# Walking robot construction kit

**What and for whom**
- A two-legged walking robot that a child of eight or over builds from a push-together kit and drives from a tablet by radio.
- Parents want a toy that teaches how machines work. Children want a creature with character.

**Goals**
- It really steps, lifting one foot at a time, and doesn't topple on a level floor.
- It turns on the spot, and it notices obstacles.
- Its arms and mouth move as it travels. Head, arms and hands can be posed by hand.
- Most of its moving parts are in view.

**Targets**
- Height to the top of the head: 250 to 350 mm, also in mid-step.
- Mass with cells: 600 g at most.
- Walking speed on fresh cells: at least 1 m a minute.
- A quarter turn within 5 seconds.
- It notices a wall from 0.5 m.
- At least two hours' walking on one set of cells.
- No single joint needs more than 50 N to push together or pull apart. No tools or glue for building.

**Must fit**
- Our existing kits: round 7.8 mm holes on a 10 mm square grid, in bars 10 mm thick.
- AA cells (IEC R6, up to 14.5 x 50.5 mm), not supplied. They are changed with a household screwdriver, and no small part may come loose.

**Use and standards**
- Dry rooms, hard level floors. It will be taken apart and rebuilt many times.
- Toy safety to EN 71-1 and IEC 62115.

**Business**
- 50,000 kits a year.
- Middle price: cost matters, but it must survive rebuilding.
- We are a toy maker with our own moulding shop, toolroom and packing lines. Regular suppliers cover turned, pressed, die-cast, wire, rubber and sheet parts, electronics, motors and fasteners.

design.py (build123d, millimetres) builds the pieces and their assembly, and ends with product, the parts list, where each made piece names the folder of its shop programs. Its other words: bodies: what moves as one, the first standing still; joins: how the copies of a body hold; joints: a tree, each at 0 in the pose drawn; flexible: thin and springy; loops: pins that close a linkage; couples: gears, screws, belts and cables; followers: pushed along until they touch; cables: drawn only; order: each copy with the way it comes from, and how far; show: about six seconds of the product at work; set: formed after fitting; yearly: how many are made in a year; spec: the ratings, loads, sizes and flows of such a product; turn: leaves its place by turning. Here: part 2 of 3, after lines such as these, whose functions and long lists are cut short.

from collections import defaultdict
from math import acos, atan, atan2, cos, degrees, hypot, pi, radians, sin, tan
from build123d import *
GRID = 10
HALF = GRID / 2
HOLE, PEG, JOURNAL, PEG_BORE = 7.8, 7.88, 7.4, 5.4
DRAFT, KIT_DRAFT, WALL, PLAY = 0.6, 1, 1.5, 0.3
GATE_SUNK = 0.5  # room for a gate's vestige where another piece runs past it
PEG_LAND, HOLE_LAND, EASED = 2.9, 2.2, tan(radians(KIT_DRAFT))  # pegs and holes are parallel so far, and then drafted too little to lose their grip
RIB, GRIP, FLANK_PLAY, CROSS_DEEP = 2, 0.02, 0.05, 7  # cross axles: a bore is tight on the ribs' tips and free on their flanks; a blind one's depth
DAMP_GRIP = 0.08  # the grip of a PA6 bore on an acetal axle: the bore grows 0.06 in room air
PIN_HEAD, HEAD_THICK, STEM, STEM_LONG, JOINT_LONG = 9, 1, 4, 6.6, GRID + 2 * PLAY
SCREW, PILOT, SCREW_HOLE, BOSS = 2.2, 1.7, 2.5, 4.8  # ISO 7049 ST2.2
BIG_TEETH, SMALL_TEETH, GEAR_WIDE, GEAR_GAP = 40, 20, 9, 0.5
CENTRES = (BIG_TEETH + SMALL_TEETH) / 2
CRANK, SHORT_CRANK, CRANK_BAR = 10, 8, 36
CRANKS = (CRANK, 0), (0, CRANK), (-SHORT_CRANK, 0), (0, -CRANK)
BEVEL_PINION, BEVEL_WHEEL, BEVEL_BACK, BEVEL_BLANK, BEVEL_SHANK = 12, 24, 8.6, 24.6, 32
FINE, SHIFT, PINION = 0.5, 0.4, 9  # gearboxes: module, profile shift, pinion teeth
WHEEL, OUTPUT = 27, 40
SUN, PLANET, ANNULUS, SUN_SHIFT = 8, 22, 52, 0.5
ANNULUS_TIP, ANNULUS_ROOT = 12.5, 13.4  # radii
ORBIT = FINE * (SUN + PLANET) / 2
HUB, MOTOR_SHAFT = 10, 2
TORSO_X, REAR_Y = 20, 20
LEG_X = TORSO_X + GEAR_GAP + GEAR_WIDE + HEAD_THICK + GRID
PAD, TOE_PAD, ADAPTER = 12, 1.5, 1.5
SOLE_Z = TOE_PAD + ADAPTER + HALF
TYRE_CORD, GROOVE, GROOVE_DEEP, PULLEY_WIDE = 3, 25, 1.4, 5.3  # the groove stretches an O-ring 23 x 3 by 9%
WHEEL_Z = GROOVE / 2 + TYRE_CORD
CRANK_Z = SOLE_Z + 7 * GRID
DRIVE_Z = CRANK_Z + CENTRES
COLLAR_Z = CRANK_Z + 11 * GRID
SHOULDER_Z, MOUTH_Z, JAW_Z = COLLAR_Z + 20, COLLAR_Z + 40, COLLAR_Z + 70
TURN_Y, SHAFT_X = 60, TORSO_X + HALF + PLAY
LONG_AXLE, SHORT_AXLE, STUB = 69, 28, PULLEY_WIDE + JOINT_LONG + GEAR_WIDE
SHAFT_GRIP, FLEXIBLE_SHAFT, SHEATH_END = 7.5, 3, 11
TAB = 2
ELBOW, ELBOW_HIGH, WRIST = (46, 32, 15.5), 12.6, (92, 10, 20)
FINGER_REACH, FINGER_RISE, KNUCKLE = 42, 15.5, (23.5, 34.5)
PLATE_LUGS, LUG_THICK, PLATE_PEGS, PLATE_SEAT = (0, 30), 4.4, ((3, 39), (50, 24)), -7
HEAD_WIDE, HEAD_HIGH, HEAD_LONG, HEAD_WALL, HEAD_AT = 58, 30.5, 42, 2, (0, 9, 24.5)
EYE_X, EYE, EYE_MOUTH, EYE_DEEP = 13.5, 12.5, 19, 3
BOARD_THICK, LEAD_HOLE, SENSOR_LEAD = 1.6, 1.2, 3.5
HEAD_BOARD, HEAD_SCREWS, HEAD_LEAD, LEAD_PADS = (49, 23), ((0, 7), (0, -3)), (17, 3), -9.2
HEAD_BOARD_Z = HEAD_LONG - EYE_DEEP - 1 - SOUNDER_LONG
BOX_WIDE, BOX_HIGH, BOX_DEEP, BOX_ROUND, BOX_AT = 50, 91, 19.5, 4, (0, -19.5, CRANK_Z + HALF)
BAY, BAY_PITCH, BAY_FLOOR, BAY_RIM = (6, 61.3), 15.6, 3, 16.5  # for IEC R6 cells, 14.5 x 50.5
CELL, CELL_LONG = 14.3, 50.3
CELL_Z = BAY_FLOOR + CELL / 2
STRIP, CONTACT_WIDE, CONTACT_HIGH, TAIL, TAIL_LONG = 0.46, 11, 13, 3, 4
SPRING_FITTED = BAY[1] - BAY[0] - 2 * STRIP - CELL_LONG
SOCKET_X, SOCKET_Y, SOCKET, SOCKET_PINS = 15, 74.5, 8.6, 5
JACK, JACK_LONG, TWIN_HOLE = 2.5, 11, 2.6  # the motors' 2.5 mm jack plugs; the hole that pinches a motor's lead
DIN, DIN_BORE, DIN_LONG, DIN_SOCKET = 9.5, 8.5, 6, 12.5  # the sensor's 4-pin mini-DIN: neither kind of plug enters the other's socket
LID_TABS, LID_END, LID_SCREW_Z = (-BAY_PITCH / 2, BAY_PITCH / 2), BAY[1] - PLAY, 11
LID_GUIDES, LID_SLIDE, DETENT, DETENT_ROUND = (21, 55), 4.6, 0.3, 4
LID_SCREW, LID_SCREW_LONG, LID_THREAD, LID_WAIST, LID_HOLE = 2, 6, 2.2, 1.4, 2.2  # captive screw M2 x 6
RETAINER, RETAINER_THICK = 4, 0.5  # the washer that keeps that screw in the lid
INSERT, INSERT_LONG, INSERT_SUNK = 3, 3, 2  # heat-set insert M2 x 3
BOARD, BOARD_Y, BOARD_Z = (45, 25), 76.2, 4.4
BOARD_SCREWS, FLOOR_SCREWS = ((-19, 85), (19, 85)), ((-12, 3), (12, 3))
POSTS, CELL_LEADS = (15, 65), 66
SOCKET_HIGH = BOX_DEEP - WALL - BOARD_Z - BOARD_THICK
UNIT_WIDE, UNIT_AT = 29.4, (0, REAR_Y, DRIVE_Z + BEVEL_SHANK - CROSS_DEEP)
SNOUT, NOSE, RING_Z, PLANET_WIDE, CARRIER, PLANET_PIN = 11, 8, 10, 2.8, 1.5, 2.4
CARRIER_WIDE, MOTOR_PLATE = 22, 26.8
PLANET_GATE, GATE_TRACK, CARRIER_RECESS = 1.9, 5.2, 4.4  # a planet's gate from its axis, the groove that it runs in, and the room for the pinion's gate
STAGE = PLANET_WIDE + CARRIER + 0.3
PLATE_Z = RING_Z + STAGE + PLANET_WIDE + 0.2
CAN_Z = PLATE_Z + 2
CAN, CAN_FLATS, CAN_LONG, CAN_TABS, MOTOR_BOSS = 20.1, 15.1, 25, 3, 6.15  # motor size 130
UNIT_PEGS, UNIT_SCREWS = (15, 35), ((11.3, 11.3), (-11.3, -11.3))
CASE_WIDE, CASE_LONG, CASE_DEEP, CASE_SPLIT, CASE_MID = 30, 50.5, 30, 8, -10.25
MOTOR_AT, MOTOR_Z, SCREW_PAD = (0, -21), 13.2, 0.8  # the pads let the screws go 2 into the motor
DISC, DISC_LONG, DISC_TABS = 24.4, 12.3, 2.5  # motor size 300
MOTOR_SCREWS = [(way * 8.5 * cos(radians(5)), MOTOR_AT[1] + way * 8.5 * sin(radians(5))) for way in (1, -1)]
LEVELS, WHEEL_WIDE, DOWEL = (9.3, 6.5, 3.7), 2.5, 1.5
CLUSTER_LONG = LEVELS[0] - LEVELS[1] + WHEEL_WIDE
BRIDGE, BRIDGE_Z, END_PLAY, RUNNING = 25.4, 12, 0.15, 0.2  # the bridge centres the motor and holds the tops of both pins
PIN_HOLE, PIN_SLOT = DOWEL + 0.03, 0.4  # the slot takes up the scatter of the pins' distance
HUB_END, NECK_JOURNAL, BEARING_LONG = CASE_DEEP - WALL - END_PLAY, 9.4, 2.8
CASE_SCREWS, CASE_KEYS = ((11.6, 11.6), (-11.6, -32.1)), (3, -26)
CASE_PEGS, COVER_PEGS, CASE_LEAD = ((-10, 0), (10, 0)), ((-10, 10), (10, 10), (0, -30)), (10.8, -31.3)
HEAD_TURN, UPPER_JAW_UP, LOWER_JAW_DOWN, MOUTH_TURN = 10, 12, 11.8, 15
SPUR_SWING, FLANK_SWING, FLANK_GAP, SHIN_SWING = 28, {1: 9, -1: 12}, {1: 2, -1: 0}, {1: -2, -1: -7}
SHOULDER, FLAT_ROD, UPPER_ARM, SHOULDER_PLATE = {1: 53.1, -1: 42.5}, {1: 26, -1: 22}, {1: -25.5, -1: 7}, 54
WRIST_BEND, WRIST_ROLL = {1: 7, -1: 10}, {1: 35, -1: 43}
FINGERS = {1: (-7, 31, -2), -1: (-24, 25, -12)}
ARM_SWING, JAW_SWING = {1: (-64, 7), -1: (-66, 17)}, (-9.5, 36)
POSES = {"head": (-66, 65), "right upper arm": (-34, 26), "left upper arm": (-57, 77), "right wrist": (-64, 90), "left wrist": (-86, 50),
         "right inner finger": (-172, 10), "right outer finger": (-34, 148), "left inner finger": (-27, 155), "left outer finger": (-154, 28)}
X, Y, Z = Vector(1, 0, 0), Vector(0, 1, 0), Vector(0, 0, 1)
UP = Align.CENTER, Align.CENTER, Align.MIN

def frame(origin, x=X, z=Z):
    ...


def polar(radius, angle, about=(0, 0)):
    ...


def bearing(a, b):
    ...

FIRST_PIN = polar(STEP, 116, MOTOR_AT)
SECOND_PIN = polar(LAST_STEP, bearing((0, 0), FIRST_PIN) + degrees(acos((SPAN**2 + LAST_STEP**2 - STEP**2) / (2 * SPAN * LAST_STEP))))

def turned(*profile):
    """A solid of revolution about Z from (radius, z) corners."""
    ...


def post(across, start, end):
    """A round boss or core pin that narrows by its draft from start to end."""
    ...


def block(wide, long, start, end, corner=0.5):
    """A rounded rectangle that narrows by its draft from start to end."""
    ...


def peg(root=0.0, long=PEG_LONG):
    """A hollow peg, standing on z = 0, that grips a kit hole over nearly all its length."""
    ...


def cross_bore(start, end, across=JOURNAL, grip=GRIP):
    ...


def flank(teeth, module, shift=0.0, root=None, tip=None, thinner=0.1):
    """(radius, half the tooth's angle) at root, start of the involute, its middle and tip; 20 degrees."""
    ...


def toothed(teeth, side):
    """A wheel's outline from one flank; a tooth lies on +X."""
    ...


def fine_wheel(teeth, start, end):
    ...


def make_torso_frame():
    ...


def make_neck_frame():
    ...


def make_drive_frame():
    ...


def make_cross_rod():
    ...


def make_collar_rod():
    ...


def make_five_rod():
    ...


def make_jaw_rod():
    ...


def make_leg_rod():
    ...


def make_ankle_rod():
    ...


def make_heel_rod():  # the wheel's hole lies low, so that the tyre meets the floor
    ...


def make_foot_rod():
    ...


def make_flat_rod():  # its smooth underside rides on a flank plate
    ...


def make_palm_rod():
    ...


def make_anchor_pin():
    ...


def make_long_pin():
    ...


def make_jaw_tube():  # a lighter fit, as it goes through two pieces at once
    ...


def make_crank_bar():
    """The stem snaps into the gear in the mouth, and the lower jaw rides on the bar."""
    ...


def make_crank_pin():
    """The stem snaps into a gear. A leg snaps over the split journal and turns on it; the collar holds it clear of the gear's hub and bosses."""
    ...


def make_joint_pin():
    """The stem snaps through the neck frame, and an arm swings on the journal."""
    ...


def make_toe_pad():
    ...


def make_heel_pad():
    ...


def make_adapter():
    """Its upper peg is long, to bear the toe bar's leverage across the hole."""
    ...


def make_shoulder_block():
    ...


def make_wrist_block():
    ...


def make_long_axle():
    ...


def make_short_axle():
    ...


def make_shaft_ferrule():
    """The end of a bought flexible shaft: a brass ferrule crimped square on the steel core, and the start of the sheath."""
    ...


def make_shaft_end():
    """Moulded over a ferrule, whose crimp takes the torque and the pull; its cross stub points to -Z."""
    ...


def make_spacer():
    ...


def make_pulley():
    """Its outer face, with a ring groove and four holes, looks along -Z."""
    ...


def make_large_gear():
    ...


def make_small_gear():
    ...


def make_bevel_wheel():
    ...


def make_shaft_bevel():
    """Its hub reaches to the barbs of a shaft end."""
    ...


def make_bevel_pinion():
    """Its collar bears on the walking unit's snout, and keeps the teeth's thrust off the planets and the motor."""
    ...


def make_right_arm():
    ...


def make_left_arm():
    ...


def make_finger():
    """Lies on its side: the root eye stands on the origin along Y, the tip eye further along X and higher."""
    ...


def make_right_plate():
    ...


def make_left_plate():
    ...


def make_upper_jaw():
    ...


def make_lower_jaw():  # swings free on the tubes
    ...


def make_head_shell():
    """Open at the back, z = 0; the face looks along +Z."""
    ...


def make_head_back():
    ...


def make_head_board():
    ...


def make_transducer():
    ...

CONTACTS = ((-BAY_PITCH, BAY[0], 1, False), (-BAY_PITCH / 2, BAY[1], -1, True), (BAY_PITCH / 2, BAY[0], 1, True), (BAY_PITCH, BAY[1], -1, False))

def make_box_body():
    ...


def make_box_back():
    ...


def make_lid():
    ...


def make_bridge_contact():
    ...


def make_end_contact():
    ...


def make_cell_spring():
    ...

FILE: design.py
def make_main_board():
    """Its parts face the back cover, so its Y runs down the box."""
    with BuildPart() as board:
        with BuildSketch():
            RectangleRounded(*BOARD, 2)
            with Locations(*((x, BOARD_Y - y) for x, y in BOARD_SCREWS)):
                Circle(SCREW_HOLE / 2, mode=Mode.SUBTRACT)
            for x, poles in ((-SOCKET_X, 2), (0, 4), (SOCKET_X, 2)):
                with Locations((x, BOARD_Y - SOCKET_Y)):
                    with PolarLocations(SOCKET_PINS / 2, poles, 180 / poles):
                        Circle(LEAD_HOLE / 2, mode=Mode.SUBTRACT)
        extrude(amount=BOARD_THICK)
    return board.part


def socket_pins(poles):
    with BuildPart() as pins:
        with PolarLocations(SOCKET_PINS / 2, poles, 180 / poles):
            add(make_dowel(1, -2.6, 0))
    return pins.part


def make_motor_socket():
    floor = SOCKET_HIGH - JACK_LONG - 0.2
    return turned((0, 0), (SOCKET / 2, 0), (SOCKET / 2, SOCKET_HIGH), (JACK / 2, SOCKET_HIGH), (JACK / 2, floor), (0, floor)) + socket_pins(2)


def din_shell(start, end):
    return turned((DIN_BORE / 2, start), (DIN / 2, start), (DIN / 2, end), (DIN_BORE / 2, end))


def make_sensor_socket():  # its contacts and its key are not drawn
    with BuildPart() as socket:
        Box(DIN_SOCKET, DIN_SOCKET, SOCKET_HIGH, align=UP)
        add(din_shell(SOCKET_HIGH - DIN_LONG - 0.2, SOCKET_HIGH), mode=Mode.SUBTRACT)
        add(socket_pins(4))
    return socket.part


def plug_grip(across, start, long):
    return turned((0, start), (across / 2, start), (across / 2, long - 5), (across / 2 - 1, long - 4), (2.6, long - 4), (2.4, long), (0, long))


def make_motor_plug():
    return plug_grip(SOCKET - 0.2, 0, 21) + make_dowel(JACK, -JACK_LONG, 0)


def make_sensor_plug():
    return plug_grip(11, WALL, 26) + din_shell(-DIN_LONG, WALL)


# Walking motor unit: the output is at z = 0, the motor above

def unit_pegs(z, root):
    """Two pegs for the torso frames, on bosses from x = root."""
    with BuildPart() as pegs:
        with Locations(*(frame((way * (TORSO_X - HALF), 0, z), Z, X * way) for way in (1, -1))):
            add([turned((PEG_BORE / 2, 0), (4.6, 0), (4.6, root + HALF - TORSO_X), (PEG_BORE / 2, root + HALF - TORSO_X)), peg()])
    return pegs.part


def make_ring_case():
    mid, room, seat = UNIT_PEGS[0], ANNULUS_TIP - PLAY, MOTOR_PLATE / 2 + 0.1
    with BuildPart() as case:
        add([post(UNIT_WIDE, mid, NOSE - WALL), post(HUB + 4, NOSE, -2)])
        add(turned((0, mid), (UNIT_WIDE / 2, mid), (UNIT_WIDE / 2 - (CAN_Z - mid) * EASED, CAN_Z), (0, CAN_Z)))
        add(post(JOURNAL + 4, -2, -SNOUT))  # carries the bevel pinion's shank, just behind its teeth
        with Locations(*UNIT_SCREWS):
            add([post(BOSS + 0.6, mid, CAN_Z), post(BOSS + 0.6, mid, mid - 2)])
            add(post(PILOT, CAN_Z, mid - 2), mode=Mode.SUBTRACT)
        add(unit_pegs(mid, ANNULUS_ROOT))
        with BuildSketch(Plane.XY.offset(RING_Z)):
            add(toothed(ANNULUS, flank(ANNULUS, FINE, -SUN_SHIFT, root=ANNULUS_TIP, tip=ANNULUS_ROOT, thinner=-0.1)))
        extrude(amount=PLATE_Z - RING_Z, mode=Mode.SUBTRACT)
        add([turned((0, NOSE), (room - 0.1, NOSE), (room, RING_Z), (0, RING_Z)), turned((0, PLATE_Z), (seat, PLATE_Z), (seat + 0.1, CAN_Z), (0, CAN_Z)),
             post(HUB + 0.4, NOSE, -PLAY), post(JOURNAL + 0.5, -PLAY, -SNOUT)], mode=Mode.SUBTRACT)
    return case.part


def carrier_plate():
    """Three planet pins stand on z = 0."""
    with BuildPart() as plate:
        add(post(CARRIER_WIDE, 0, -CARRIER))
        with PolarLocations(ORBIT, 3):
            Cylinder(PLANET_PIN / 2, PLANET_WIDE, align=UP)
    return plate.part


def gate_track(face, way):
    """A ring groove from a face at that z, in which the planets' gates run; their rims bear on the lands beside it."""
    inner, outer, floor = ORBIT - GATE_TRACK / 2, ORBIT + GATE_TRACK / 2, face + way * GATE_SUNK
    return turned((inner, face), (outer, face), (outer - 0.1, floor), (inner + 0.1, floor))


def make_output_carrier():
    floor = CROSS_DEEP - RING_Z
    with BuildPart() as carrier:
        add([carrier_plate(), post(HUB, -CARRIER, -RING_Z)])
        add(cross_bore(-RING_Z, floor), mode=Mode.SUBTRACT)
        add(post(2.6, floor, floor + GATE_SUNK), mode=Mode.SUBTRACT)  # clears the gate on the bevel pinion's end
    return carrier.part


def make_sun_carrier():
    with BuildPart() as carrier:
        add([carrier_plate(), fine_wheel(SUN, 0.2 - STAGE, -CARRIER)])
        Cylinder(MOTOR_SHAFT / 2 + 0.1, GRID, mode=Mode.SUBTRACT)  # the motor's shaft centres it
        add(post(CARRIER_RECESS, 0, -GATE_SUNK), mode=Mode.SUBTRACT)  # clears the gate on the pinion's end
        add(gate_track(-CARRIER, 1), mode=Mode.SUBTRACT)
    return carrier.part


def make_planet():
    with BuildPart() as planet:
        add(fine_wheel(PLANET, 0, PLANET_WIDE))
        Cylinder(PLANET_PIN / 2 + 0.1, GRID, mode=Mode.SUBTRACT)
    return planet.part


def make_motor_pinion(teeth=PINION):
    with BuildPart() as pinion:
        add(fine_wheel(teeth, 0, WHEEL_WIDE))
        Cylinder(MOTOR_SHAFT / 2 - 0.02, GRID, mode=Mode.SUBTRACT)
    return pinion.part


def make_sun_pinion():
    return make_motor_pinion(SUN)


def make_motor_plate():
    """Grooved on both faces, so that it goes in either way up."""
    bore, thick = MOTOR_BOSS + 0.25, CAN_Z - PLATE_Z
    with BuildPart() as plate:
        add(turned((bore / 2, 0), (MOTOR_PLATE / 2, 0), (MOTOR_PLATE / 2, thick), (bore / 2, thick)))
        add([gate_track(0, 1), gate_track(thick, -1)], mode=Mode.SUBTRACT)
    return plate.part


def can_pocket(grow, start, end):
    """The motor's flat-sided section, grown and drafted."""
    with BuildPart() as pocket:
        with BuildSketch(Plane.XY.offset(start)):
            Circle(CAN / 2 + grow)
            Rectangle(2 * CAN, CAN_FLATS + 2 * grow, mode=Mode.INTERSECT)
        extrude(amount=end - start, taper=DRAFT)
    return pocket.part


def make_motor_cap():
    top = CAN_Z + CAN_LONG
    with BuildPart() as cap:
        with BuildSketch(Plane.XY.offset(CAN_Z)):
            RectangleRounded(UNIT_WIDE, UNIT_WIDE, 2.7)
            with Locations(*UNIT_SCREWS):
                Circle(SCREW_HOLE / 2, mode=Mode.SUBTRACT)
        extrude(amount=WALL)
        add([can_pocket(0.35 + WALL, CAN_Z, top + 4 + WALL), unit_pegs(UNIT_PEGS[1], 10.6)])
        add([can_pocket(0.35, CAN_Z, top), can_pocket(-0.8, top, top + 4)], mode=Mode.SUBTRACT)
        with Locations((0, 0, top + 4)):
            Cylinder(TWIN_HOLE / 2, 4, mode=Mode.SUBTRACT)
    return cap.part


def make_motor(across, flats, long, tabs, nose, rear):
    """A bought can motor: its face is z = 0, its shaft points to +Z; nose and rear are the heights of its bearing bosses."""
    with BuildPart() as motor:
        with BuildSketch():
            Circle(across / 2)
            if flats:
                Rectangle(2 * across, flats, mode=Mode.INTERSECT)
            else:
                with GridLocations(17, 0, 2, 1):
                    Circle(1, mode=Mode.SUBTRACT)
        extrude(amount=-3)
        extrude(Face(motor.faces().sort_by(Axis.Z)[0].outer_wire()), long - 3, dir=-Z)
        add([make_dowel(MOTOR_BOSS, 0, nose), make_dowel(10 if flats else MOTOR_BOSS, -long - rear, -long)])
        with Locations((0, 0, -long - tabs)):
            with GridLocations(across * 0.66, 0, 2, 1):
                Box(0.4, 2, tabs, align=UP)
        Cylinder(MOTOR_SHAFT / 2 + 0.02, 5, mode=Mode.SUBTRACT)
    return motor.part


def make_dowel(across, start, end):
    return turned((0, start), (across / 2, start), (across / 2, end), (0, end))


# Turning motor unit: the output lies on Z, the case's outside on z = 0

def case_half(outside):
    """A tray from the split to its floor at z = outside."""
    inside = outside + (WALL if outside < CASE_SPLIT else -WALL)
    with BuildPart() as tray:
        with Locations((0, CASE_MID)):
            add(block(CASE_WIDE, CASE_LONG, CASE_SPLIT, outside, 4))
            add(block(CASE_WIDE - 2 * WALL, CASE_LONG - 2 * WALL, CASE_SPLIT, inside, 4 - WALL), mode=Mode.SUBTRACT)
        with Locations(*CASE_SCREWS):
            add(post(BOSS + 0.6, inside, CASE_SPLIT))
    return tray.part

def make_gear_case():
    with BuildPart() as case:
        add(case_half(0))
        with Locations(*(frame((x, y, 0), X, -Z) for x, y in CASE_PEGS)):
            add(peg())
        with Locations(*MOTOR_SCREWS):
            add([post(4.5, WALL, BRIDGE_Z), post(5, 0, -SCREW_PAD)])
            add(post(SCREW_HOLE + 0.1, -SCREW_PAD, BRIDGE_Z), mode=Mode.SUBTRACT)
        for at, level in zip((FIRST_PIN, SECOND_PIN), LEVELS[1:]):
            with Locations(at):
                add(post(3.8, WALL, level - 0.1))
                add(make_dowel(DOWEL - 0.02, 0.9, level), mode=Mode.SUBTRACT)
        add(post(HUB + 3, WALL, LEVELS[2] - END_PLAY))
        add([make_dowel(HUB + RUNNING, 0, LEVELS[2]), post(HUB + 2 * PLAY, 0, LEVELS[2] - BEARING_LONG)], mode=Mode.SUBTRACT)
        x, y = CASE_WIDE / 2 - WALL - 0.85, CASE_LONG / 2 - WALL - 0.85
        with Locations(*((way * x, at) for way in (1, -1) for at in CASE_KEYS), (0, CASE_MID - y), (0, CASE_MID + y)):  # keys locate the cover
            add([post(2.4, 1, CASE_SPLIT), post(1.6, CASE_SPLIT, CASE_SPLIT + WALL)])
        with Locations(*CASE_SCREWS):
            add(post(SCREW_HOLE + 0.1, 0, CASE_SPLIT), mode=Mode.SUBTRACT)
        with Locations(CASE_LEAD):
            Cylinder(TWIN_HOLE / 2, 4, mode=Mode.SUBTRACT)
    return case.part


def make_gear_cover():
    with BuildPart() as cover:
        add(case_half(CASE_DEEP))
        with Locations(*((x, y, CASE_DEEP) for x, y in COVER_PEGS)):
            add(peg())
        floor = CASE_DEEP - WALL  # the output gear's hub runs in a ring, and its end bears on the floor
        add(post(HUB + 3, floor, floor - BEARING_LONG))
        add([make_dowel(NECK_JOURNAL + RUNNING, floor - BEARING_LONG, floor), turned((0, floor), (HOLE / 2 + 0.1, floor), (HOLE / 2, CASE_DEEP), (0, CASE_DEEP))], mode=Mode.SUBTRACT)
        with Locations(*CASE_SCREWS):
            add(post(PILOT, CASE_SPLIT, CASE_SPLIT + GRID), mode=Mode.SUBTRACT)
    return cover.part


def make_motor_bridge():
    """Clamped between the motor and its two posts; the gear pins locate it by a hole and a slot, and it locates the motor's boss."""
    low = LEVELS[2] + CLUSTER_LONG + END_PLAY
    with BuildPart() as bridge:
        with Locations(MOTOR_AT):
            add(make_dowel(BRIDGE, BRIDGE_Z, MOTOR_Z))
            add(make_dowel(MOTOR_BOSS + 0.05, BRIDGE_Z, MOTOR_Z), mode=Mode.SUBTRACT)
        with Locations(SECOND_PIN):
            add(post(3.4, BRIDGE_Z, low))
        with BuildSketch(Plane.XY.offset(low)):
            with Locations(SECOND_PIN):
                Circle(PIN_HOLE / 2)
            with Locations(FIRST_PIN):
                SlotCenterToCenter(PIN_SLOT, PIN_HOLE, rotation=bearing(FIRST_PIN, SECOND_PIN))
            with Locations(*MOTOR_SCREWS):
                Circle(SCREW_HOLE / 2)
        extrude(amount=MOTOR_Z - low, mode=Mode.SUBTRACT)
    return bridge.part


def make_cluster_gear():
    rise = LEVELS[0] - LEVELS[1]
    with BuildPart() as gear:
        add([fine_wheel(PINION, 0, rise), fine_wheel(WHEEL, rise, CLUSTER_LONG)])
        Cylinder(DOWEL / 2 + 0.03, 2 * GRID, mode=Mode.SUBTRACT)
    return gear.part

def make_output_gear():
    neck, socket = HUB_END - BEARING_LONG - END_PLAY, HUB_END - CROSS_DEEP
    with BuildPart() as gear:
        add([fine_wheel(OUTPUT, LEVELS[2], LEVELS[2] + WHEEL_WIDE), post(HUB, LEVELS[2], neck)])
        add([make_dowel(HUB, 0, LEVELS[2]), make_dowel(NECK_JOURNAL, neck, HUB_END)])
        add([cross_bore(0, CROSS_DEEP), cross_bore(socket, HUB_END, grip=DAMP_GRIP), post(2.6, socket, CROSS_DEEP)], mode=Mode.SUBTRACT)
    return gear.part


# Standard parts

def make_screw(across, long, head, head_high, point):
    """A pan head screw with a cross recess; the shank points to -Z."""
    with BuildPart() as screw:
        add(turned((0, -long), (across / 2 - point / 2, -long), (across / 2, point - long), (across / 2, 0), (head / 2, 0),
                   (head / 2, head_high * 0.6), (head / 3, head_high), (0, head_high)))
        with Locations((0, 0, head_high)):
            Box(2, 0.5, 2, mode=Mode.SUBTRACT)
            Box(0.5, 2, 2, mode=Mode.SUBTRACT)
    return screw.part


def make_tapping_screw(long):
    return make_screw(SCREW, long, 4.2, 1.8, 1.7)


def make_captive_screw():
    with BuildPart() as screw:
        add(make_screw(LID_SCREW, LID_SCREW_LONG, 4, 1.6, 0.3))
        add(turned((LID_WAIST / 2, 0), (LID_SCREW, 0), (LID_SCREW, LID_THREAD - LID_SCREW_LONG), (LID_WAIST / 2, LID_THREAD - LID_SCREW_LONG)), mode=Mode.SUBTRACT)
    return screw.part


def make_retainer():
    return make_dowel(RETAINER, 0, RETAINER_THICK) - make_dowel(LID_WAIST - 0.04, 0, RETAINER_THICK)


def make_insert():
    return make_dowel(INSERT, -INSERT_LONG, 0) - make_dowel(LID_SCREW, -INSERT_LONG, 0)


def make_cell():
    return turned((0, 0), (CELL / 2, 0), (CELL / 2, CELL_LONG - 1.2), (2.55, CELL_LONG - 1.2), (2.55, CELL_LONG), (0, CELL_LONG))


def make_tyre():  # as stretched in its groove
    return Solid.make_torus((GROOVE + TYRE_CORD) / 2, TYRE_CORD / 2)


# Building it: each put() places one copy, and notes its body, its step and what it is joined to.

places, bodies, joins = defaultdict(list), defaultdict(list, frame=[]), []


def axis_of(place, way=Z):
    return (place * Pos(way)).position - place.position


def point_of(place, *point):
    return (place * Pos(*point)).position


class Group:
    """Pieces that are built up aside, in order; they move with the body unless put() names another."""

    def __init__(self, name, body="frame"):
        self.name, self.body, self.steps = name, body, []

    def put(self, piece, place, way=None, *holds, body=None, join="press", travel=40):
        places[piece].append(place)
        copy = f"{piece}-{len(places[piece])}"
        bodies[body or self.body].append(copy)
        joins.extend([copy, other, join] for other in holds)
        self.step([copy], way, travel)
        return copy

    def pin(self, mouth, deep, *holds, piece="Anchor pin"):
        """A pin pushed so deep into the hole that opens along the Z of mouth."""
        return self.put(piece, mouth * Pos(0, 0, -deep), axis_of(mouth), *holds)

    def swivel(self, body, axis, tight, piece, place):
        """A piece that a hand turns about the Z of axis, or pulls off; a pin or peg that is tight in its eye holds it. What follows moves with it."""
        copy = self.put(piece, place, axis_of(axis), body=body)
        joints.append({"name": body, "type": "turn-slide", "on": self.body, "moves": body, "at": axis.position, "axis": axis_of(axis),
                       "range": {"slide": (0, GRID), "turn": POSES.get(body, (-180, 180))}, "comes_out": True, "holds_by": [tight, copy]})
        self.body = body
        return copy

    def add(self, group, way, travel=60):
        self.steps.append({"group": group.name, "steps": group.steps})
        self.step(["@" + group.name], way, travel)

    def step(self, copies, way, travel):
        how = {} if way is None else {"path": way} if isinstance(way, list) else {"from": way, "travel": travel}
        self.steps.append({"put": copies, **how})

    def motor(self, name, place, shaft_body, pinion):
        can = self.put(f"{name} motor", place)
        places[f"{name} motor shaft"].append(place)  # its knurl bites 0.1 into the pinion, and is drawn plain
        bodies[shaft_body].append(f"{name} motor shaft-1")
        self.steps[-1]["put"].append(f"{name} motor shaft-1")
        return self.put(pinion, place * Pos(0, 0, 2.4 if name == "Walking" else MOTOR_Z - LEVELS[0] - WHEEL_WIDE), axis_of(place),
                        f"{name} motor shaft-1", body=shaft_body)


def meshed(turn, teeth, mate, toward):
    """How far a wheel is turned that meshes with one turned by turn, and lies toward that angle from it."""
    return toward + 180 + (180 - teeth * (turn - toward)) / mate


joints, couples, loops = [], [], []


def hinge(name, at, axis, on="frame", **more):
    joints.append({"name": name, "type": "hinge", "on": on, "moves": name, "at": at, "axis": axis, **more})


def geared(follows, drive, ratio, *between, **more):
    couples.append({"follows": follows, "drive": drive, "ratio": ratio, "between": between, **more})


UNIT = Pos(UNIT_AT)
CASE = frame((0, HALF + CASE_DEEP, MOUTH_Z), X, -Y)
BOX = frame(BOX_AT, X, -Y)
NECK = Pos(0, 0, JAW_Z) * Rot(0, 0, HEAD_TURN)
HEAD = NECK * frame(HEAD_AT, X, -Y)
SIDES = {1: "right", -1: "left"}


def build_walking_unit():
    unit, turn, ratio = Group("walking unit"), 180 / BEVEL_PINION, SUN / (SUN + ANNULUS)
    unit.put("Ring case", UNIT)  # its snout and its teeth, and the carriers' pins, get a silicone grease
    for piece, body, z, drive, sun in (("Output carrier", "walking output", RING_Z, "sun carrier", "Sun carrier-1"),
                                       ("Sun carrier", "sun carrier", RING_Z + STAGE, "walk", "Sun pinion-1")):
        carrier = unit.put(piece, UNIT * Pos(0, 0, z) * Rot(0, 0, turn), Z, body=body)
        if z == RING_Z:  # the bevel pinion is pressed home while the carrier can still be backed from above
            unit.put("Bevel pinion", Pos(0, REAR_Y, DRIVE_Z) * Rot(0, 0, turn), -Z, carrier, body=body)
        hinge(body, UNIT_AT, Z)
        for angle in (turn, turn + 120, turn + 240):
            spin, name = angle - ANNULUS * angle / PLANET, f"planet {len(places['Planet']) + 1}"
            planet = unit.put("Planet", UNIT * Pos(*polar(ORBIT, angle), z) * Rot(0, 0, spin), Z, body=name)
            hinge(name, places["Planet"][-1].position, Z, on=body)
            geared(name, drive, (ratio - 1) * SUN / PLANET, planet, sun, planet=True)
        geared(body, drive, ratio, planet, sun, planet=True)
        turn = meshed(spin, PLANET, SUN, angle + 180)
    unit.put("Motor plate", UNIT * Pos(0, 0, PLATE_Z), Z)
    motor = Group("walking motor")
    motor.motor("Walking", UNIT * frame((0, 0, CAN_Z), X, -Z), "walk", "Sun pinion")
    places["Sun pinion"][-1] *= Rot(0, 0, -turn)
    hinge("walk", UNIT_AT, Z)
    unit.add(motor, Z)
    unit.put("Motor cap", UNIT, Z)
    for x, y in UNIT_SCREWS:
        unit.put("Short screw", UNIT * Pos(x, y, CAN_Z + WALL), Z)
    return unit


def build_turning_unit():
    unit = Group("turning unit")
    second = meshed(MOUTH_TURN, OUTPUT, PINION, bearing((0, 0), SECOND_PIN))
    first = meshed(second, WHEEL, PINION, bearing(SECOND_PIN, FIRST_PIN))
    case = unit.put("Gear case", CASE)
    unit.put("Output gear", CASE * Rot(0, 0, MOUTH_TURN), -Y, body="turning output")
    for at, level, turn, body in ((SECOND_PIN, LEVELS[2], second, "second gear"), (FIRST_PIN, LEVELS[1], first, "first gear")):
        unit.put("Gear pin", CASE * Pos(*at, 0.9), -Y, case)
        unit.put("Cluster gear", CASE * Pos(*at, level) * Rot(0, 0, turn), -Y, body=body)
        hinge(body, point_of(CASE, *at), -Y)
    motor = Group("turning motor")
    motor.motor("Turning", CASE * Pos(*MOTOR_AT, MOTOR_Z) * Rot(0, 0, 5) * Rot(180, 0, 0), "turn", "Motor pinion")
    places["Motor pinion"][-1] *= Rot(0, 0, 5 - meshed(first, WHEEL, PINION, bearing(FIRST_PIN, MOTOR_AT)))
    unit.put("Motor bridge", CASE, -Y)
    unit.add(motor, -Y)
    for x, y in MOTOR_SCREWS:
        unit.put("Motor screw", CASE * frame((x, y, -SCREW_PAD), X, -Z), Y)  # with a locking patch, which is not drawn
    unit.put("Gear cover", CASE, -Y)
    for x, y in CASE_SCREWS:
        unit.put("Long screw", CASE * frame((x, y, 0), X, -Z), Y)
    hinge("turn", point_of(CASE, *MOTOR_AT), -Y)
    hinge("turning output", CASE.position, -Y)
    geared("first gear", "turn", -PINION / WHEEL, "Cluster gear-2", "Motor pinion-1")
    geared("second gear", "first gear", -PINION / WHEEL, "Cluster gear-1", "Cluster gear-2")
    geared("turning output", "second gear", -PINION / OUTPUT, "Output gear-1", "Cluster gear-1")
    return unit


def build_torso(robot):
    inner, outer = TORSO_X - HALF, TORSO_X + HALF + GEAR_GAP
    left = robot.put("Torso frame", frame((-TORSO_X, 0, CRANK_Z), Z, -X))
    pins = []
    for z in (*(BOX_AT[2] + y for y in POSTS), CRANK_Z + 9 * GRID):
        rod = robot.put("Cross rod", frame((-GRID, 0, z), X, Y), X, robot.pin(frame((-inner, 0, z), Y, X), 7, left))
        pins.append(robot.pin(frame((inner, 0, z), Y, X), 7, rod))
    lay = frame((0, REAR_Y, DRIVE_Z), Z, -X)
    axle = robot.put("Long axle", lay, X, body="lay axle", travel=80)
    robot.put("Spacer", lay * Pos(0, 0, BEVEL_BACK), X, body="lay axle", travel=60)
    wheel = robot.put("Bevel wheel", lay, X, axle, body="lay axle", travel=60)
    robot.add(build_walking_unit(), X)
    right = robot.put("Torso frame", frame((TORSO_X, 0, CRANK_Z), Z, -X), X, *pins)
    joins.extend([part, side, "press"] for part in ("Ring case-1", "Motor cap-1") for side in (left, right))
    gear = robot.put("Small gear", lay * Pos(0, 0, outer), -X, axle, body="lay axle", join="snap")
    hinge("lay axle", lay.position, X)
    geared("lay axle", "walking output", BEVEL_PINION / BEVEL_WHEEL, wheel, "Bevel pinion-1")
    for body, piece, place in (("lower crank", "Large gear", frame((0, 0, CRANK_Z), Y, X)),
                               ("upper crank", "Large gear", frame((0, 0, DRIVE_Z + CENTRES), Y, X)),
                               ("drive axle", "Small gear", frame((0, 0, DRIVE_Z), Y, X) * Rot(0, 0, 180 / SMALL_TEETH))):
        axle = robot.put("Long axle", place, X, body=body, travel=80)
        robot.put(piece, place * Pos(0, 0, outer), X, axle, body=body, join="snap")
        robot.put(piece, place * Rot(0, 180, 0) * Pos(0, 0, outer), -X, axle, body=body, join="snap")
        hinge(body, place.position, X)
    geared("drive axle", "lay axle", -1, "Small gear-3", gear)
    geared("lower crank", "drive axle", -SMALL_TEETH / BIG_TEETH, "Large gear-1", "Small gear-2")
    geared("upper crank", "drive axle", -SMALL_TEETH / BIG_TEETH, "Large gear-3", "Small gear-2")
    return [robot.put("Collar rod", frame((x, 0, COLLAR_Z), Y), Z, side) for x, side in ((-TORSO_X, left), (TORSO_X, right))]


def shaft_end(body, place, gear):
    """One end of a flexible shaft, as it comes from its mould; it snaps into that gear."""
    group = Group(f"{body} end", body)
    end = group.put("Shaft end", place, -axis_of(place), group.put("Shaft ferrule", place), join="overmould")
    joins.append([end, gear, "snap"])
    return group, end


def build_neck(robot, collars):
    neck = robot.put("Neck frame", frame((-TORSO_X, 0, COLLAR_Z + GRID), X, -Y), Z, *collars)
    robot.put("Crown rod", Pos(-TORSO_X, 0, JAW_Z - GRID), Z, neck)
    robot.add(build_turning_unit(), Y)
    mouth = frame((0, 0, MOUTH_Z), X, -Y) * Rot(0, 0, MOUTH_TURN)
    axle = robot.put("Short axle", mouth * Pos(0, 0, HALF + GEAR_GAP + GEAR_WIDE - SHORT_AXLE), -Y, "Output gear-1", body="turning output")
    gear = robot.put("Large gear", mouth * Pos(0, 0, HALF + GEAR_GAP), -Y, axle, body="turning output", join="snap")
    robot.put("Crank bar", mouth * Pos(*CRANKS[0], HALF + GEAR_GAP + GEAR_WIDE), -Y, gear, body="turning output", join="snap")
    drive = Group("turning drive")
    rear = drive.put("Drive frame", Pos(-TORSO_X, TURN_Y - 2 * GRID, MOUTH_Z))
    pinion = drive.put("Bevel pinion", Pos(0, TURN_Y, 0) * mouth, [[0, 19, 0], [0, 0, 30]], body="turning output")
    for s, side in SIDES.items():
        apex, body = frame((0, TURN_Y, MOUTH_Z), -Y, X * s), f"{side} shaft"
        wheel = drive.put("Shaft bevel", apex, [[s * 6, 0, 0], [0, 0, 30]], body=body)
        drive.put("Spacer", apex * Pos(0, 0, BEVEL_BACK), Z, body=body)
        drive.add(shaft_end(body, apex * Pos(0, 0, SHAFT_X), wheel)[0], X * s)
        hinge(body, apex.position, X * s)
        geared(body, "turning output", -BEVEL_PINION / BEVEL_WHEEL, wheel, pinion)
        pin = drive.pin(Pos(s * TORSO_X, TURN_Y - GRID, MOUTH_Z + HALF), 7, rear)
        drive.put("Collar rod", frame((s * TORSO_X, TURN_Y, MOUTH_Z + GRID), -Y), Z, pin)
    robot.add(drive, Y)
    joins.extend([a, b, "press"] for a, b in (("Gear cover-1", neck), ("Gear case-1", rear), (pinion, "Output gear-1")))


def plate_on(place, hand):
    """The name and place of the plate whose first peg stands in the hole at place."""
    x, y = PLATE_PEGS[0]
    return "Right plate" if hand > 0 else "Left plate", place * Pos(-hand * x, -y, -PLATE_SEAT)


def build_leg(robot, s):
    side = SIDES[s]
    leg, out, base = Group(f"{side} leg", f"{side} leg"), X * s, Pos(s * LEG_X, s * CRANK, SOLE_Z)
    at = lambda x, y, z, along=X, up=Z: base * frame((s * x, y, z), along, up)
    shin = leg.put("Leg rod", at(0, 0, 20, Z, Y))
    ankle = leg.put("Ankle rod", at(0, 20, 20, Z, Y), Y, leg.pin(at(0, HALF, 60, X, Y), 6, shin, piece="Long pin"))
    foot = leg.put("Foot rod", at(0, -30, 10, Y), -Z, ankle, leg.pin(at(0, 0, 15, X, -Z), 8, shin))
    leg.put("Sole rod", at(0, -20, 0, Y), -Z, *(leg.pin(at(0, y, HALF, X, -Z), 7, foot) for y in (-10, 10)))
    rear = leg.put("Foot rod", at(0, 30, 0, -out), -Z, leg.pin(at(0, 30, HALF, X, -Z), 7, foot))
    adapter = leg.put("Adapter", at(0, -30, HALF - ADAPTER), -Z, foot)
    toe = leg.put("Foot rod", at(HALF, -30, -ADAPTER, -out), -Z, adapter)
    leg.put("Toe pad", at(-55, -30, -HALF - ADAPTER), -Z, toe)
    leg.put("Heel pad", at(-60, 30, -HALF), -Z, rear)
    pins = [leg.pin(at(HALF, 20, z, Y, out), 6, ankle, piece="Long pin") for z in (30, 50)]
    outer = leg.put("Ankle rod", at(10, 20, 70, -Z, X), out, *pins)
    leg.put("Heel rod", at(20, 20, 10, Z, X), out, *pins)
    leg.pin(at(10, 25, 60, X, Y), 7, outer)
    leg.pin(at(0, 25, 20, X, Y), 7, ankle)
    leg.put("Palm rod", at(0, 30, 40, Vector(-s * sin(radians(SPUR_SWING)), 0, -cos(radians(SPUR_SWING))), Y), Y, leg.pin(at(0, 25, 40, X, Y), 7, ankle))
    leg.put(*plate_on(at(HALF, 0, 50) * Rot(SHIN_SWING[s], 0, 0) * frame((0, 0, 0), Y * s, out), -s), out, shin)
    hub, body = at(25 + PLAY, 20, WHEEL_Z - SOLE_Z, Z, out), f"{side} wheel"
    keeper = leg.put("Small gear", hub * Rot(180, 0, 0) * Pos(0, 0, GRID + 2 * PLAY), -Z, body=body)  # holds the wheel in
    wheel, end = shaft_end(body, hub * Pos(0, 0, PULLEY_WIDE), keeper)
    middle = hub * Pos(0, 0, PULLEY_WIDE / 2) * Rot(180, 0, 0)
    wheel.put("Pulley", middle, -out, end)
    wheel.put("Tyre", middle, -out)
    leg.add(wheel, out)
    for z, crank, gear in ((CRANK_Z, "lower crank", 1), (DRIVE_Z + CENTRES, "upper crank", 3)):
        pin = robot.put("Crank pin", frame((s * (LEG_X - HALF - HEAD_THICK), s * CRANK, z), Y, out), out, f"Large gear-{gear + (s < 0)}",
                        body=crank, join="snap")
        joins.append([shin, pin, "snap"])
    robot.add(leg, out, 120)
    hinge(leg.body, (s * LEG_X, s * CRANK, CRANK_Z), X, on="lower crank")
    loops.append({"between": [leg.body, "upper crank"], "at": (s * LEG_X, s * CRANK, DRIVE_Z + CENTRES), "axis": X})
    hinge(body, hub.position, out, on=leg.body)
    couples.append({"follows": body, "drive": f"{side} shaft", "ratio": -1, "cable": True})  # the flexible shaft twists, and does not pull
    eye = at(0, HALF + LUG_THICK / 2 + FLANK_GAP[s], 160) * Rot(0, -s * FLANK_SWING[s], 0) * frame((0, 0, 0), Z * s, out)
    plate = robot.put("Left plate" if s > 0 else "Right plate", eye, out, body=leg.body)
    robot.put("Anchor pin", at(0, -2, 160, X, Y), Y, shin, plate, body=leg.body)
    return plate

def build_arm(robot, s, rides_on):
    side = SIDES[s]
    arm = Group(f"{side} arm", f"{side} arm")
    pivot = frame((s * TORSO_X, -HALF, SHOULDER_Z), X, -Y)
    hinge(arm.name, pivot.position, Y * s, range=ARM_SWING[s])
    tab = Pos(s * TORSO_X, -GRID - PLAY, SHOULDER_Z) * Rot(0, s * SHOULDER[s], 0) * Pos(s * GRID, 0, TAB - HALF)
    block = arm.put("Shoulder block", tab * frame((0, 0, 0), Y * s, -Z))
    flat = tab * Rot(0, 0, -s * FLAT_ROD[s])
    rod = arm.put("Flat rod", flat * frame((0, 0, HALF / 2), X * s), axis_of(tab), block)
    limb = flat * Pos(s * GRID, 0, HALF) * Rot(0, 0, -s * UPPER_ARM[s])
    bent = arm.swivel(f"{side} upper arm", limb, arm.pin(limb, 6, rod), f"{side.title()} arm", limb)
    arm.put(*plate_on(limb * Pos(0, 2 * GRID, GRID) * Rot(0, 0, s * SHOULDER_PLATE), s), axis_of(limb), bent)
    wrist = limb * Pos(s * WRIST[0], WRIST[1] - GRID, WRIST[2] + HALF) * Rot(0, 0, s * WRIST_BEND[s])
    socket = wrist * frame((0, -3 * HALF, TAB - HALF), X, -Y)
    pin = arm.pin(socket, 7, arm.swivel(f"{side} wrist", wrist, bent, "Wrist block", wrist))
    hand = wrist * Pos(0, -3 * HALF, TAB - HALF) * Rot(0, -s * WRIST_ROLL[s], 0) * Pos(0, -3 * HALF, HALF - TAB)
    palm = arm.put("Palm rod", hand * Pos(-GRID, 0, -HALF), -axis_of(hand), arm.swivel(f"{side} hand", socket, pin, "Wrist block", hand * Rot(0, 0, 180)))
    roots = Pos(-s * GRID, 0, 0), Pos(s * GRID, 0, 0), Pos(0, 0, -GRID)
    for name, root, spread, flip, deep in zip(("inner finger", "outer finger", "thumb"), roots, FINGERS[s], (0, 0, 180), (7, 7, 4.8)):
        arm.body = f"{side} hand"
        root = hand * root * Rot(0, 0, s * spread) * Rot(0, flip, 0)
        finger = arm.swivel(f"{side} {name}", root, arm.pin(root, deep, palm), "Finger", root * frame((0, 0, 0), -Y, -X))
        arm.pin(root * frame((0, -FINGER_REACH, FINGER_RISE), X, -Z), 7, finger)
    robot.add(arm, Vector(s, -1, 1).normalized(), 100)
    robot.put("Joint pin", pivot, -Y, "Neck frame-1", join="snap")
    return {"joint": arm.name, "between": [rod, rides_on], "toward": 1}

def build_box(robot):
    box = Group("box")
    body = box.put("Box body", BOX)
    box.put("Lid insert", BOX * frame((0, INSERT_SUNK, LID_SCREW_Z), X, -Y), -Z, body)
    for k, (x, y, way, bridge) in enumerate(CONTACTS):  # each spring is soldered on before its contact goes into the plastic
        pole = Group(f"contact {k + 1}")
        contact = pole.put("Bridge contact" if bridge else "End contact", BOX * frame((x, y, BAY_FLOOR), X * -way, Y * way), None, body, join="stake")
        if k:
            pole.put("Cell spring", BOX * frame(((k - 2) * BAY_PITCH, y + way * STRIP, CELL_Z), X, Y * way), Z * way, contact, join="solder")
        box.add(pole, -Y)
    for seat in places["Cell spring"]:
        box.put("Cell", seat * Pos(0, 0, SPRING_FITTED), -Y)  # the kit is sold without its cells
    board = Group("main board")
    pcb = board.put("Main board", BOX * frame((0, BOARD_Y, BOARD_Z + BOARD_THICK), X, -Z))
    kinds = (-SOCKET_X, "Motor"), (0, "Sensor"), (SOCKET_X, "Motor")
    sockets = [board.put(f"{kind} socket", BOX * Pos(x, SOCKET_Y, BOARD_Z + BOARD_THICK), -Y, pcb, join="solder") for x, kind in kinds]
    box.add(board, Y)
    back = box.put("Box back", BOX, Y)
    for piece, spots in (("Long screw", BOARD_SCREWS), ("Short screw", FLOOR_SCREWS)):
        for x, y in spots:
            box.put(piece, BOX * frame((x, y, -WALL), X, -Z), Y)
    lid = Group("lid")
    lid.put("Lid", BOX, None, body, join="snap")
    screw = lid.put("Lid screw", BOX * frame((0, -WALL - 0.1, LID_SCREW_Z), X, -Y), -Z)
    lid.put("Lid washer", BOX * frame((0, 0, LID_SCREW_Z), X, Y), Z, screw, travel=8)  # pushed over the thread, it grips the waist
    box.add(lid, [[0, 0, -LID_SLIDE], [0, -30, 0]])
    robot.add(box, -Y)
    joins.extend([back, rod, "press"] for rod in ("Cross rod-1", "Cross rod-2"))
    for (x, kind), socket in zip(kinds, sockets):
        robot.put(f"{kind} plug", BOX * Pos(x, SOCKET_Y, BOX_DEEP - WALL), -Y, socket)  # held by the socket's springs, and pulls out


def build_head(robot):
    board, head, back = Group("head board", "head"), Group("head unit", "head"), axis_of(NECK, Y)
    pcb = board.put("Head board", HEAD * frame((0, 0, HEAD_BOARD_Z), -X, -Z))
    for x in (-EYE_X, EYE_X):
        board.put("Transducer", HEAD * Pos(x, 0, HEAD_BOARD_Z), -back, pcb, join="solder")
    shell = head.put("Head shell", HEAD)
    head.add(board, back)
    head.put("Head back", HEAD, back)
    for x, y in HEAD_SCREWS:
        head.put("Head screw", HEAD * frame((x, y, HEAD_BOARD_Z - BOARD_THICK - WALL), X, -Z), back)
    rod = robot.swivel("head", NECK, robot.pin(Pos(0, 0, JAW_Z - HALF), 7, "Crown rod-1"), "Jaw rod", NECK * Pos(-2 * GRID, 0, 0))
    upper = robot.put("Upper jaw", NECK * Rot(-UPPER_JAW_UP, 0, 0) * Rot(0, 180, 0), -back, travel=60)
    lower = robot.put("Lower jaw", NECK * Rot(LOWER_JAW_DOWN, 0, 0), -back, body="jaw", travel=60)
    for s in SIDES:
        robot.put("Jaw tube", NECK * frame((s * 17, 0, 0), Y, X * s), axis_of(NECK, X * s), rod, upper)
    joins.extend([robot.pin(NECK * Pos(x, 0, HALF), 7, rod), shell, "press"] for x in (-GRID, GRID))
    robot.add(head, Z)
    hinge("jaw", NECK.position, axis_of(NECK, X), "head", range=JAW_SWING)
    return {"joint": "jaw", "between": [lower, "Crank bar-1"], "toward": 1}


robot = Group("robot")
build_neck(robot, build_torso(robot))
build_box(robot)
followers = [build_arm(robot, s, plate) for s, plate in [(s, build_leg(robot, s)) for s in SIDES]]
followers.append(build_head(robot))


def copies(name, piece):
    return [place * piece for place in places[name]]


if __name__ == "__main__":
    assembly = Compound(children=[
        *copies("Torso frame", make_torso_frame()),  # Torso frame
        *copies("Cross rod", make_cross_rod()),  # Cross rod
        *copies("Collar rod", make_collar_rod()),  # Collar rod
        *copies("Neck frame", make_neck_frame()),  # Neck frame
        *copies("Crown rod", make_five_rod()),  # Crown rod
        *copies("Drive frame", make_drive_frame()),  # Drive frame
        *copies("Jaw rod", make_jaw_rod()),  # Jaw rod
        *copies("Leg rod", make_leg_rod()),  # Leg rod
        *copies("Ankle rod", make_ankle_rod()),  # Ankle rod
        *copies("Heel rod", make_heel_rod()),  # Heel rod
        *copies("Foot rod", make_foot_rod()),  # Foot rod
        *copies("Sole rod", make_five_rod()),  # Sole rod
        *copies("Flat rod", make_flat_rod()),  # Flat rod
        *copies("Palm rod", make_palm_rod()),  # Palm rod
        *copies("Adapter", make_adapter()),  # Adapter
        *copies("Toe pad", make_toe_pad()),  # Toe pad
        *copies("Heel pad", make_heel_pad()),  # Heel pad
        *copies("Anchor pin", make_anchor_pin()),  # Anchor pin
        *copies("Long pin", make_long_pin()),  # Long pin
        *copies("Crank pin", make_crank_pin()),  # Crank pin
        *copies("Crank bar", make_crank_bar()),  # Crank bar
        *copies("Joint pin", make_joint_pin()),  # Joint pin
        *copies("Jaw tube", make_jaw_tube()),  # Jaw tube
        *copies("Long axle", make_long_axle()),  # Long axle
        *copies("Short axle", make_short_axle()),  # Short axle
        *copies("Large gear", make_large_gear()),  # Large gear
        *copies("Small gear", make_small_gear()),  # Small gear
        *copies("Bevel wheel", make_bevel_wheel()),  # Bevel wheel
        *copies("Shaft bevel", make_shaft_bevel()),  # Shaft bevel
        *copies("Bevel pinion", make_bevel_pinion()),  # Bevel pinion
        *copies("Spacer", make_spacer()),  # Spacer
        *copies("Shaft end", make_shaft_end()),  # Shaft end
        *copies("Shaft ferrule", make_shaft_ferrule()),  # Shaft ferrule
        *copies("Pulley", make_pulley()),  # Pulley
        *copies("Tyre", make_tyre()),  # Tyre
        *copies("Shoulder block", make_shoulder_block()),  # Shoulder block
        *copies("Wrist block", make_wrist_block()),  # Wrist block
        *copies("Right arm", make_right_arm()),  # Right arm
        *copies("Left arm", make_left_arm()),  # Left arm
        *copies("Finger", make_finger()),  # Finger
        *copies("Right plate", make_right_plate()),  # Right plate
        *copies("Left plate", make_left_plate()),  # Left plate
        *copies("Upper jaw", make_upper_jaw()),  # Upper jaw
        *copies("Lower jaw", make_lower_jaw()),  # Lower jaw
        *copies("Head shell", make_head_shell()),  # Head shell
        *copies("Head back", make_head_back()),  # Head back
        *copies("Head board", make_head_board()),  # Head board
        *copies("Transducer", make_transducer()),  # Transducer
        *copies("Box body", make_box_body()),  # Box body
        *copies("Box back", make_box_back()),  # Box back
        *copies("Lid", make_lid()),  # Lid
        *copies("Main board", make_main_board()),  # Main board
        *copies("Bridge contact", make_bridge_contact()),  # Bridge contact
        *copies("End contact", make_end_contact()),  # End contact
        *copies("Cell spring", make_cell_spring()),  # Cell spring
        *copies("Cell", make_cell()),  # Cell
        *copies("Ring case", make_ring_case()),  # Ring case
        *copies("Output carrier", make_output_carrier()),  # Output carrier
        *copies("Sun carrier", make_sun_carrier()),  # Sun carrier
        *copies("Planet", make_planet()),  # Planet
        *copies("Motor plate", make_motor_plate()),  # Motor plate
        *copies("Motor cap", make_motor_cap()),  # Motor cap
        *copies("Sun pinion", make_sun_pinion()),  # Sun pinion
        *copies("Motor pinion", make_motor_pinion()),  # Motor pinion
        *copies("Gear case", make_gear_case()),  # Gear case
        *copies("Gear cover", make_gear_cover()),  # Gear cover
        *copies("Motor bridge", make_motor_bridge()),  # Motor bridge
        *copies("Cluster gear", make_cluster_gear()),  # Cluster gear
        *copies("Output gear", make_output_gear()),  # Output gear
        *copies("Gear pin", make_dowel(DOWEL, 0, 12)),  # Gear pin
        *copies("Walking motor", make_motor(CAN, CAN_FLATS, CAN_LONG, CAN_TABS, 1.7, 2.3)),  # Walking motor
        *copies("Walking motor shaft", make_dowel(MOTOR_SHAFT, -2.4, 9)),  # Walking motor shaft
        *copies("Turning motor", make_motor(DISC, None, DISC_LONG, DISC_TABS, 1.1, 1.2)),  # Turning motor
        *copies("Turning motor shaft", make_dowel(MOTOR_SHAFT, -2.4, 8)),  # Turning motor shaft
        *copies("Motor socket", make_motor_socket()),  # Motor socket
        *copies("Sensor socket", make_sensor_socket()),  # Sensor socket
        *copies("Motor plug", make_motor_plug()),  # Motor plug
        *copies("Sensor plug", make_sensor_plug()),  # Sensor plug
        *copies("Short screw", make_tapping_screw(6.5)),  # Short screw
        *copies("Lid screw", make_captive_screw()),  # Lid screw
        *copies("Lid washer", make_retainer()),  # Lid washer
        *copies("Lid insert", make_insert()),  # Lid insert
        *copies("Head screw", make_tapping_screw(9.5)),  # Head screw
        *copies("Long screw", make_tapping_screw(13)),  # Long screw
        *copies("Motor screw", make_screw(2, 16, 4, 1.6, 0.3)),  # Motor screw
    ])


def moulded(material, finish, *names):
    return {name: {"folder": name.lower().replace(" ", "_"), "material": material, "finish": finish} for name in names}


def cable(across, finish, *through):
    return {"d": across, "finish": finish, "through": through}


def flexible_shaft(s, *loop):
    """From its end behind the head, in a loop, to its end in the heel wheel."""
    side = SIDES[s]
    top, heel = (point_of(places["Shaft end"][k + (s < 0)], 0, 0, SHEATH_END) for k in (0, 2))
    return cable(FLEXIBLE_SHAFT, "black plastic", [f"{side} shaft", top, X * s], ["frame", top + X * s * 10, X * s], *(["frame", point] for point in loop[:3]),
                 *([f"{side} leg", point] for point in loop[3:]), [f"{side} leg", heel + X * s * 10, X * -s], [f"{side} wheel", heel, X * -s])


def wire(across, finish, *points):
    return cable(across, finish, *(["frame", point] for point in points))


def sensor_lead(*way):
    """From its plug, in a loop that lets the head turn, through the collar to the head board.
    It is laid through the torso before the turning unit goes on, as its plug doesn't pass under that unit."""
    inside = (*HEAD_LEAD, -8), (*HEAD_LEAD, 3), (13, -4, 13), (3, LEAD_PADS, 19), (0, LEAD_PADS, HEAD_BOARD_Z - BOARD_THICK)
    return cable(SENSOR_LEAD, "#d6d3cf plastic", *(["frame", point] for point in (point_of(places["Sensor plug"][0], 0, 0, 25), *way)),
                 *(["head", point_of(HEAD, *point)] for point in inside))


def twin_lead(plug, terminals, *way):
    """A red and a grey core from a plug to a motor's terminals."""
    # the hole in the housing pinches them; a bead of hot glue inside it takes the pull, and is not drawn
    start = point_of(plug, 0, 0, 20)
    return [wire(1.4, finish, *(Vector(point) + X * shift for point in (start, start - Y * 3, *way)), end)
            for finish, shift, end in zip(("#c4645a plastic", "#b9b0a8 plastic"), (-0.7, 0.7), terminals)]


def terminals(motor, across, long):
    return [point_of(places[motor][0], way * across * 0.33, 0, -long) for way in (-1, 1)]


WHITE, GREY, BLACK, RED, SMOKE = "#ece7df plastic", "#85878a plastic", "#1e1e20 plastic", "#d8201c plastic", "clear"
CRANK_TURN = 360 * (1 + ANNULUS / SUN) ** 2 * BEVEL_WHEEL / BEVEL_PINION * BIG_TEETH / SMALL_TEETH
WHEEL_TURN = 360 * (WHEEL / PINION) ** 2 * OUTPUT / PINION * BEVEL_WHEEL / BEVEL_PINION
WALKING_MOTOR, TURNING_MOTOR = (f"small brushed DC motor {size}, 6 V, {rpm} rpm, knurled shaft" for size, rpm in ((130, 12500), (300, 5000)))

product = {
    "name": "Two-legged construction kit robot",
    "yearly": 50000,
    "pieces": {
        **moulded("ABS", WHITE, "Torso frame", "Cross rod", "Collar rod", "Neck frame", "Drive frame", "Jaw rod", "Adapter", "Shoulder block",
                  "Right arm", "Left arm", "Upper jaw", "Lower jaw", "Head shell", "Head back", "Box body"),
        **moulded("ABS", GREY, "Leg rod", "Ankle rod", "Heel rod", "Foot rod", "Flat rod", "Palm rod", "Wrist block", "Finger", "Pulley"),
        **moulded("ABS", BLACK, "Jaw tube", "Box back", "Gear case", "Gear cover"),
        **moulded("acetal (POM)", RED, "Anchor pin", "Long pin", "Crank pin", "Joint pin"),
        **moulded("acetal (POM)", GREY, "Large gear", "Small gear", "Bevel wheel", "Shaft bevel"),
        **moulded("acetal (POM)", BLACK, "Long axle", "Short axle", "Crank bar"),
        **moulded("acetal (POM)", WHITE, "Shaft end", "Spacer", "Planet", "Motor plate", "Cluster gear"),
        **moulded("PA6", WHITE, "Bevel pinion", "Output carrier", "Sun carrier", "Motor pinion", "Output gear", "Motor bridge"),
        **moulded("PA6", GREY, "Ring case", "Sun pinion"),
        **moulded("HDPE", BLACK, "Toe pad", "Heel pad"),
        **moulded("PC", SMOKE, "Right plate", "Left plate", "Lid", "Motor cap"),
        "Crown rod": {"folder": "five_rod", "material": "ABS", "finish": WHITE},
        "Sole rod": {"folder": "five_rod", "material": "ABS", "finish": BLACK},
        "Main board": {"folder": "main_board", "material": "FR4", "finish": "green plastic"},
        "Head board": {"folder": "head_board", "material": "FR4", "finish": "green plastic"},
        "Bridge contact": {"folder": "bridge_contact", "material": "steel DC01", "finish": "nickel", "set": True},
        "End contact": {"folder": "end_contact", "material": "steel DC01", "finish": "nickel", "set": True},
        "Cell spring": {"folder": "cell_spring", "material": "spring steel", "finish": "nickel"},
        "Cell": {"bought": "CELL AA", "finish": "#d9d2c8 paint"},
        "Tyre": {"bought": "O-ring 23 x 3, stretched to a bore of 25", "material": "rubber NBR", "finish": "black rubber", "grams": 0.7},
        "Shaft ferrule": {"bought": "end of a flexible drive shaft 3 mm, sheathed steel cable with a crimped brass ferrule", "material": "brass", "finish": BLACK, "grams": 0.6},
        "Lid screw": {"bought": "captive pan head screw M2 x 6 with a waisted shank, cross recess", "material": "steel", "finish": "zinc steel", "grams": 0.2,
                      "threads": [{"male": True, "d": LID_SCREW, "pitch": 0.4, "from": [0, 0, LID_THREAD - LID_SCREW_LONG], "to": [0, 0, -LID_SCREW_LONG]}]},
        "Lid washer": {"bought": "push-on retaining washer M2, nylon", "material": "PA6", "finish": WHITE, "grams": 0.01, "flexible": True},
        "Lid insert": {"bought": f"INSERT M{LID_SCREW}x{INSERT_LONG}"},
        "Gear pin": {"bought": "ISO2338 1.5x12"},
        "Short screw": {"bought": "TAPPING 2.2x6.5"},
        "Head screw": {"bought": "TAPPING 2.2x9.5"},
        "Long screw": {"bought": "TAPPING 2.2x13"},
        "Motor screw": {"bought": "ISO7045 M2x16"},
        "Walking motor": {"bought": WALKING_MOTOR, "material": "steel", "finish": "zinc steel", "grams": 16.6},
        "Walking motor shaft": {"bought": WALKING_MOTOR, "material": "steel", "finish": "steel", "grams": 0.3},
        "Turning motor": {"bought": TURNING_MOTOR, "material": "steel", "finish": "zinc steel", "grams": 21.6,
                          "threads": [{"male": False, "d": 2, "pitch": 0.4, "from": [x, 0, 0], "to": [x, 0, -3]} for x in (-8.5, 8.5)]},
        "Turning motor shaft": {"bought": TURNING_MOTOR, "material": "steel", "finish": "steel", "grams": 0.3},
        "Transducer": {"bought": "ultrasonic transducer 40 kHz, 16 mm, plastic case", "material": "ABS", "finish": BLACK, "grams": 2},
        "Motor socket": {"bought": "upright jack socket 2.5 mm, 2-pole, 12 V 1 A", "material": "PA6", "finish": WHITE, "grams": 1},
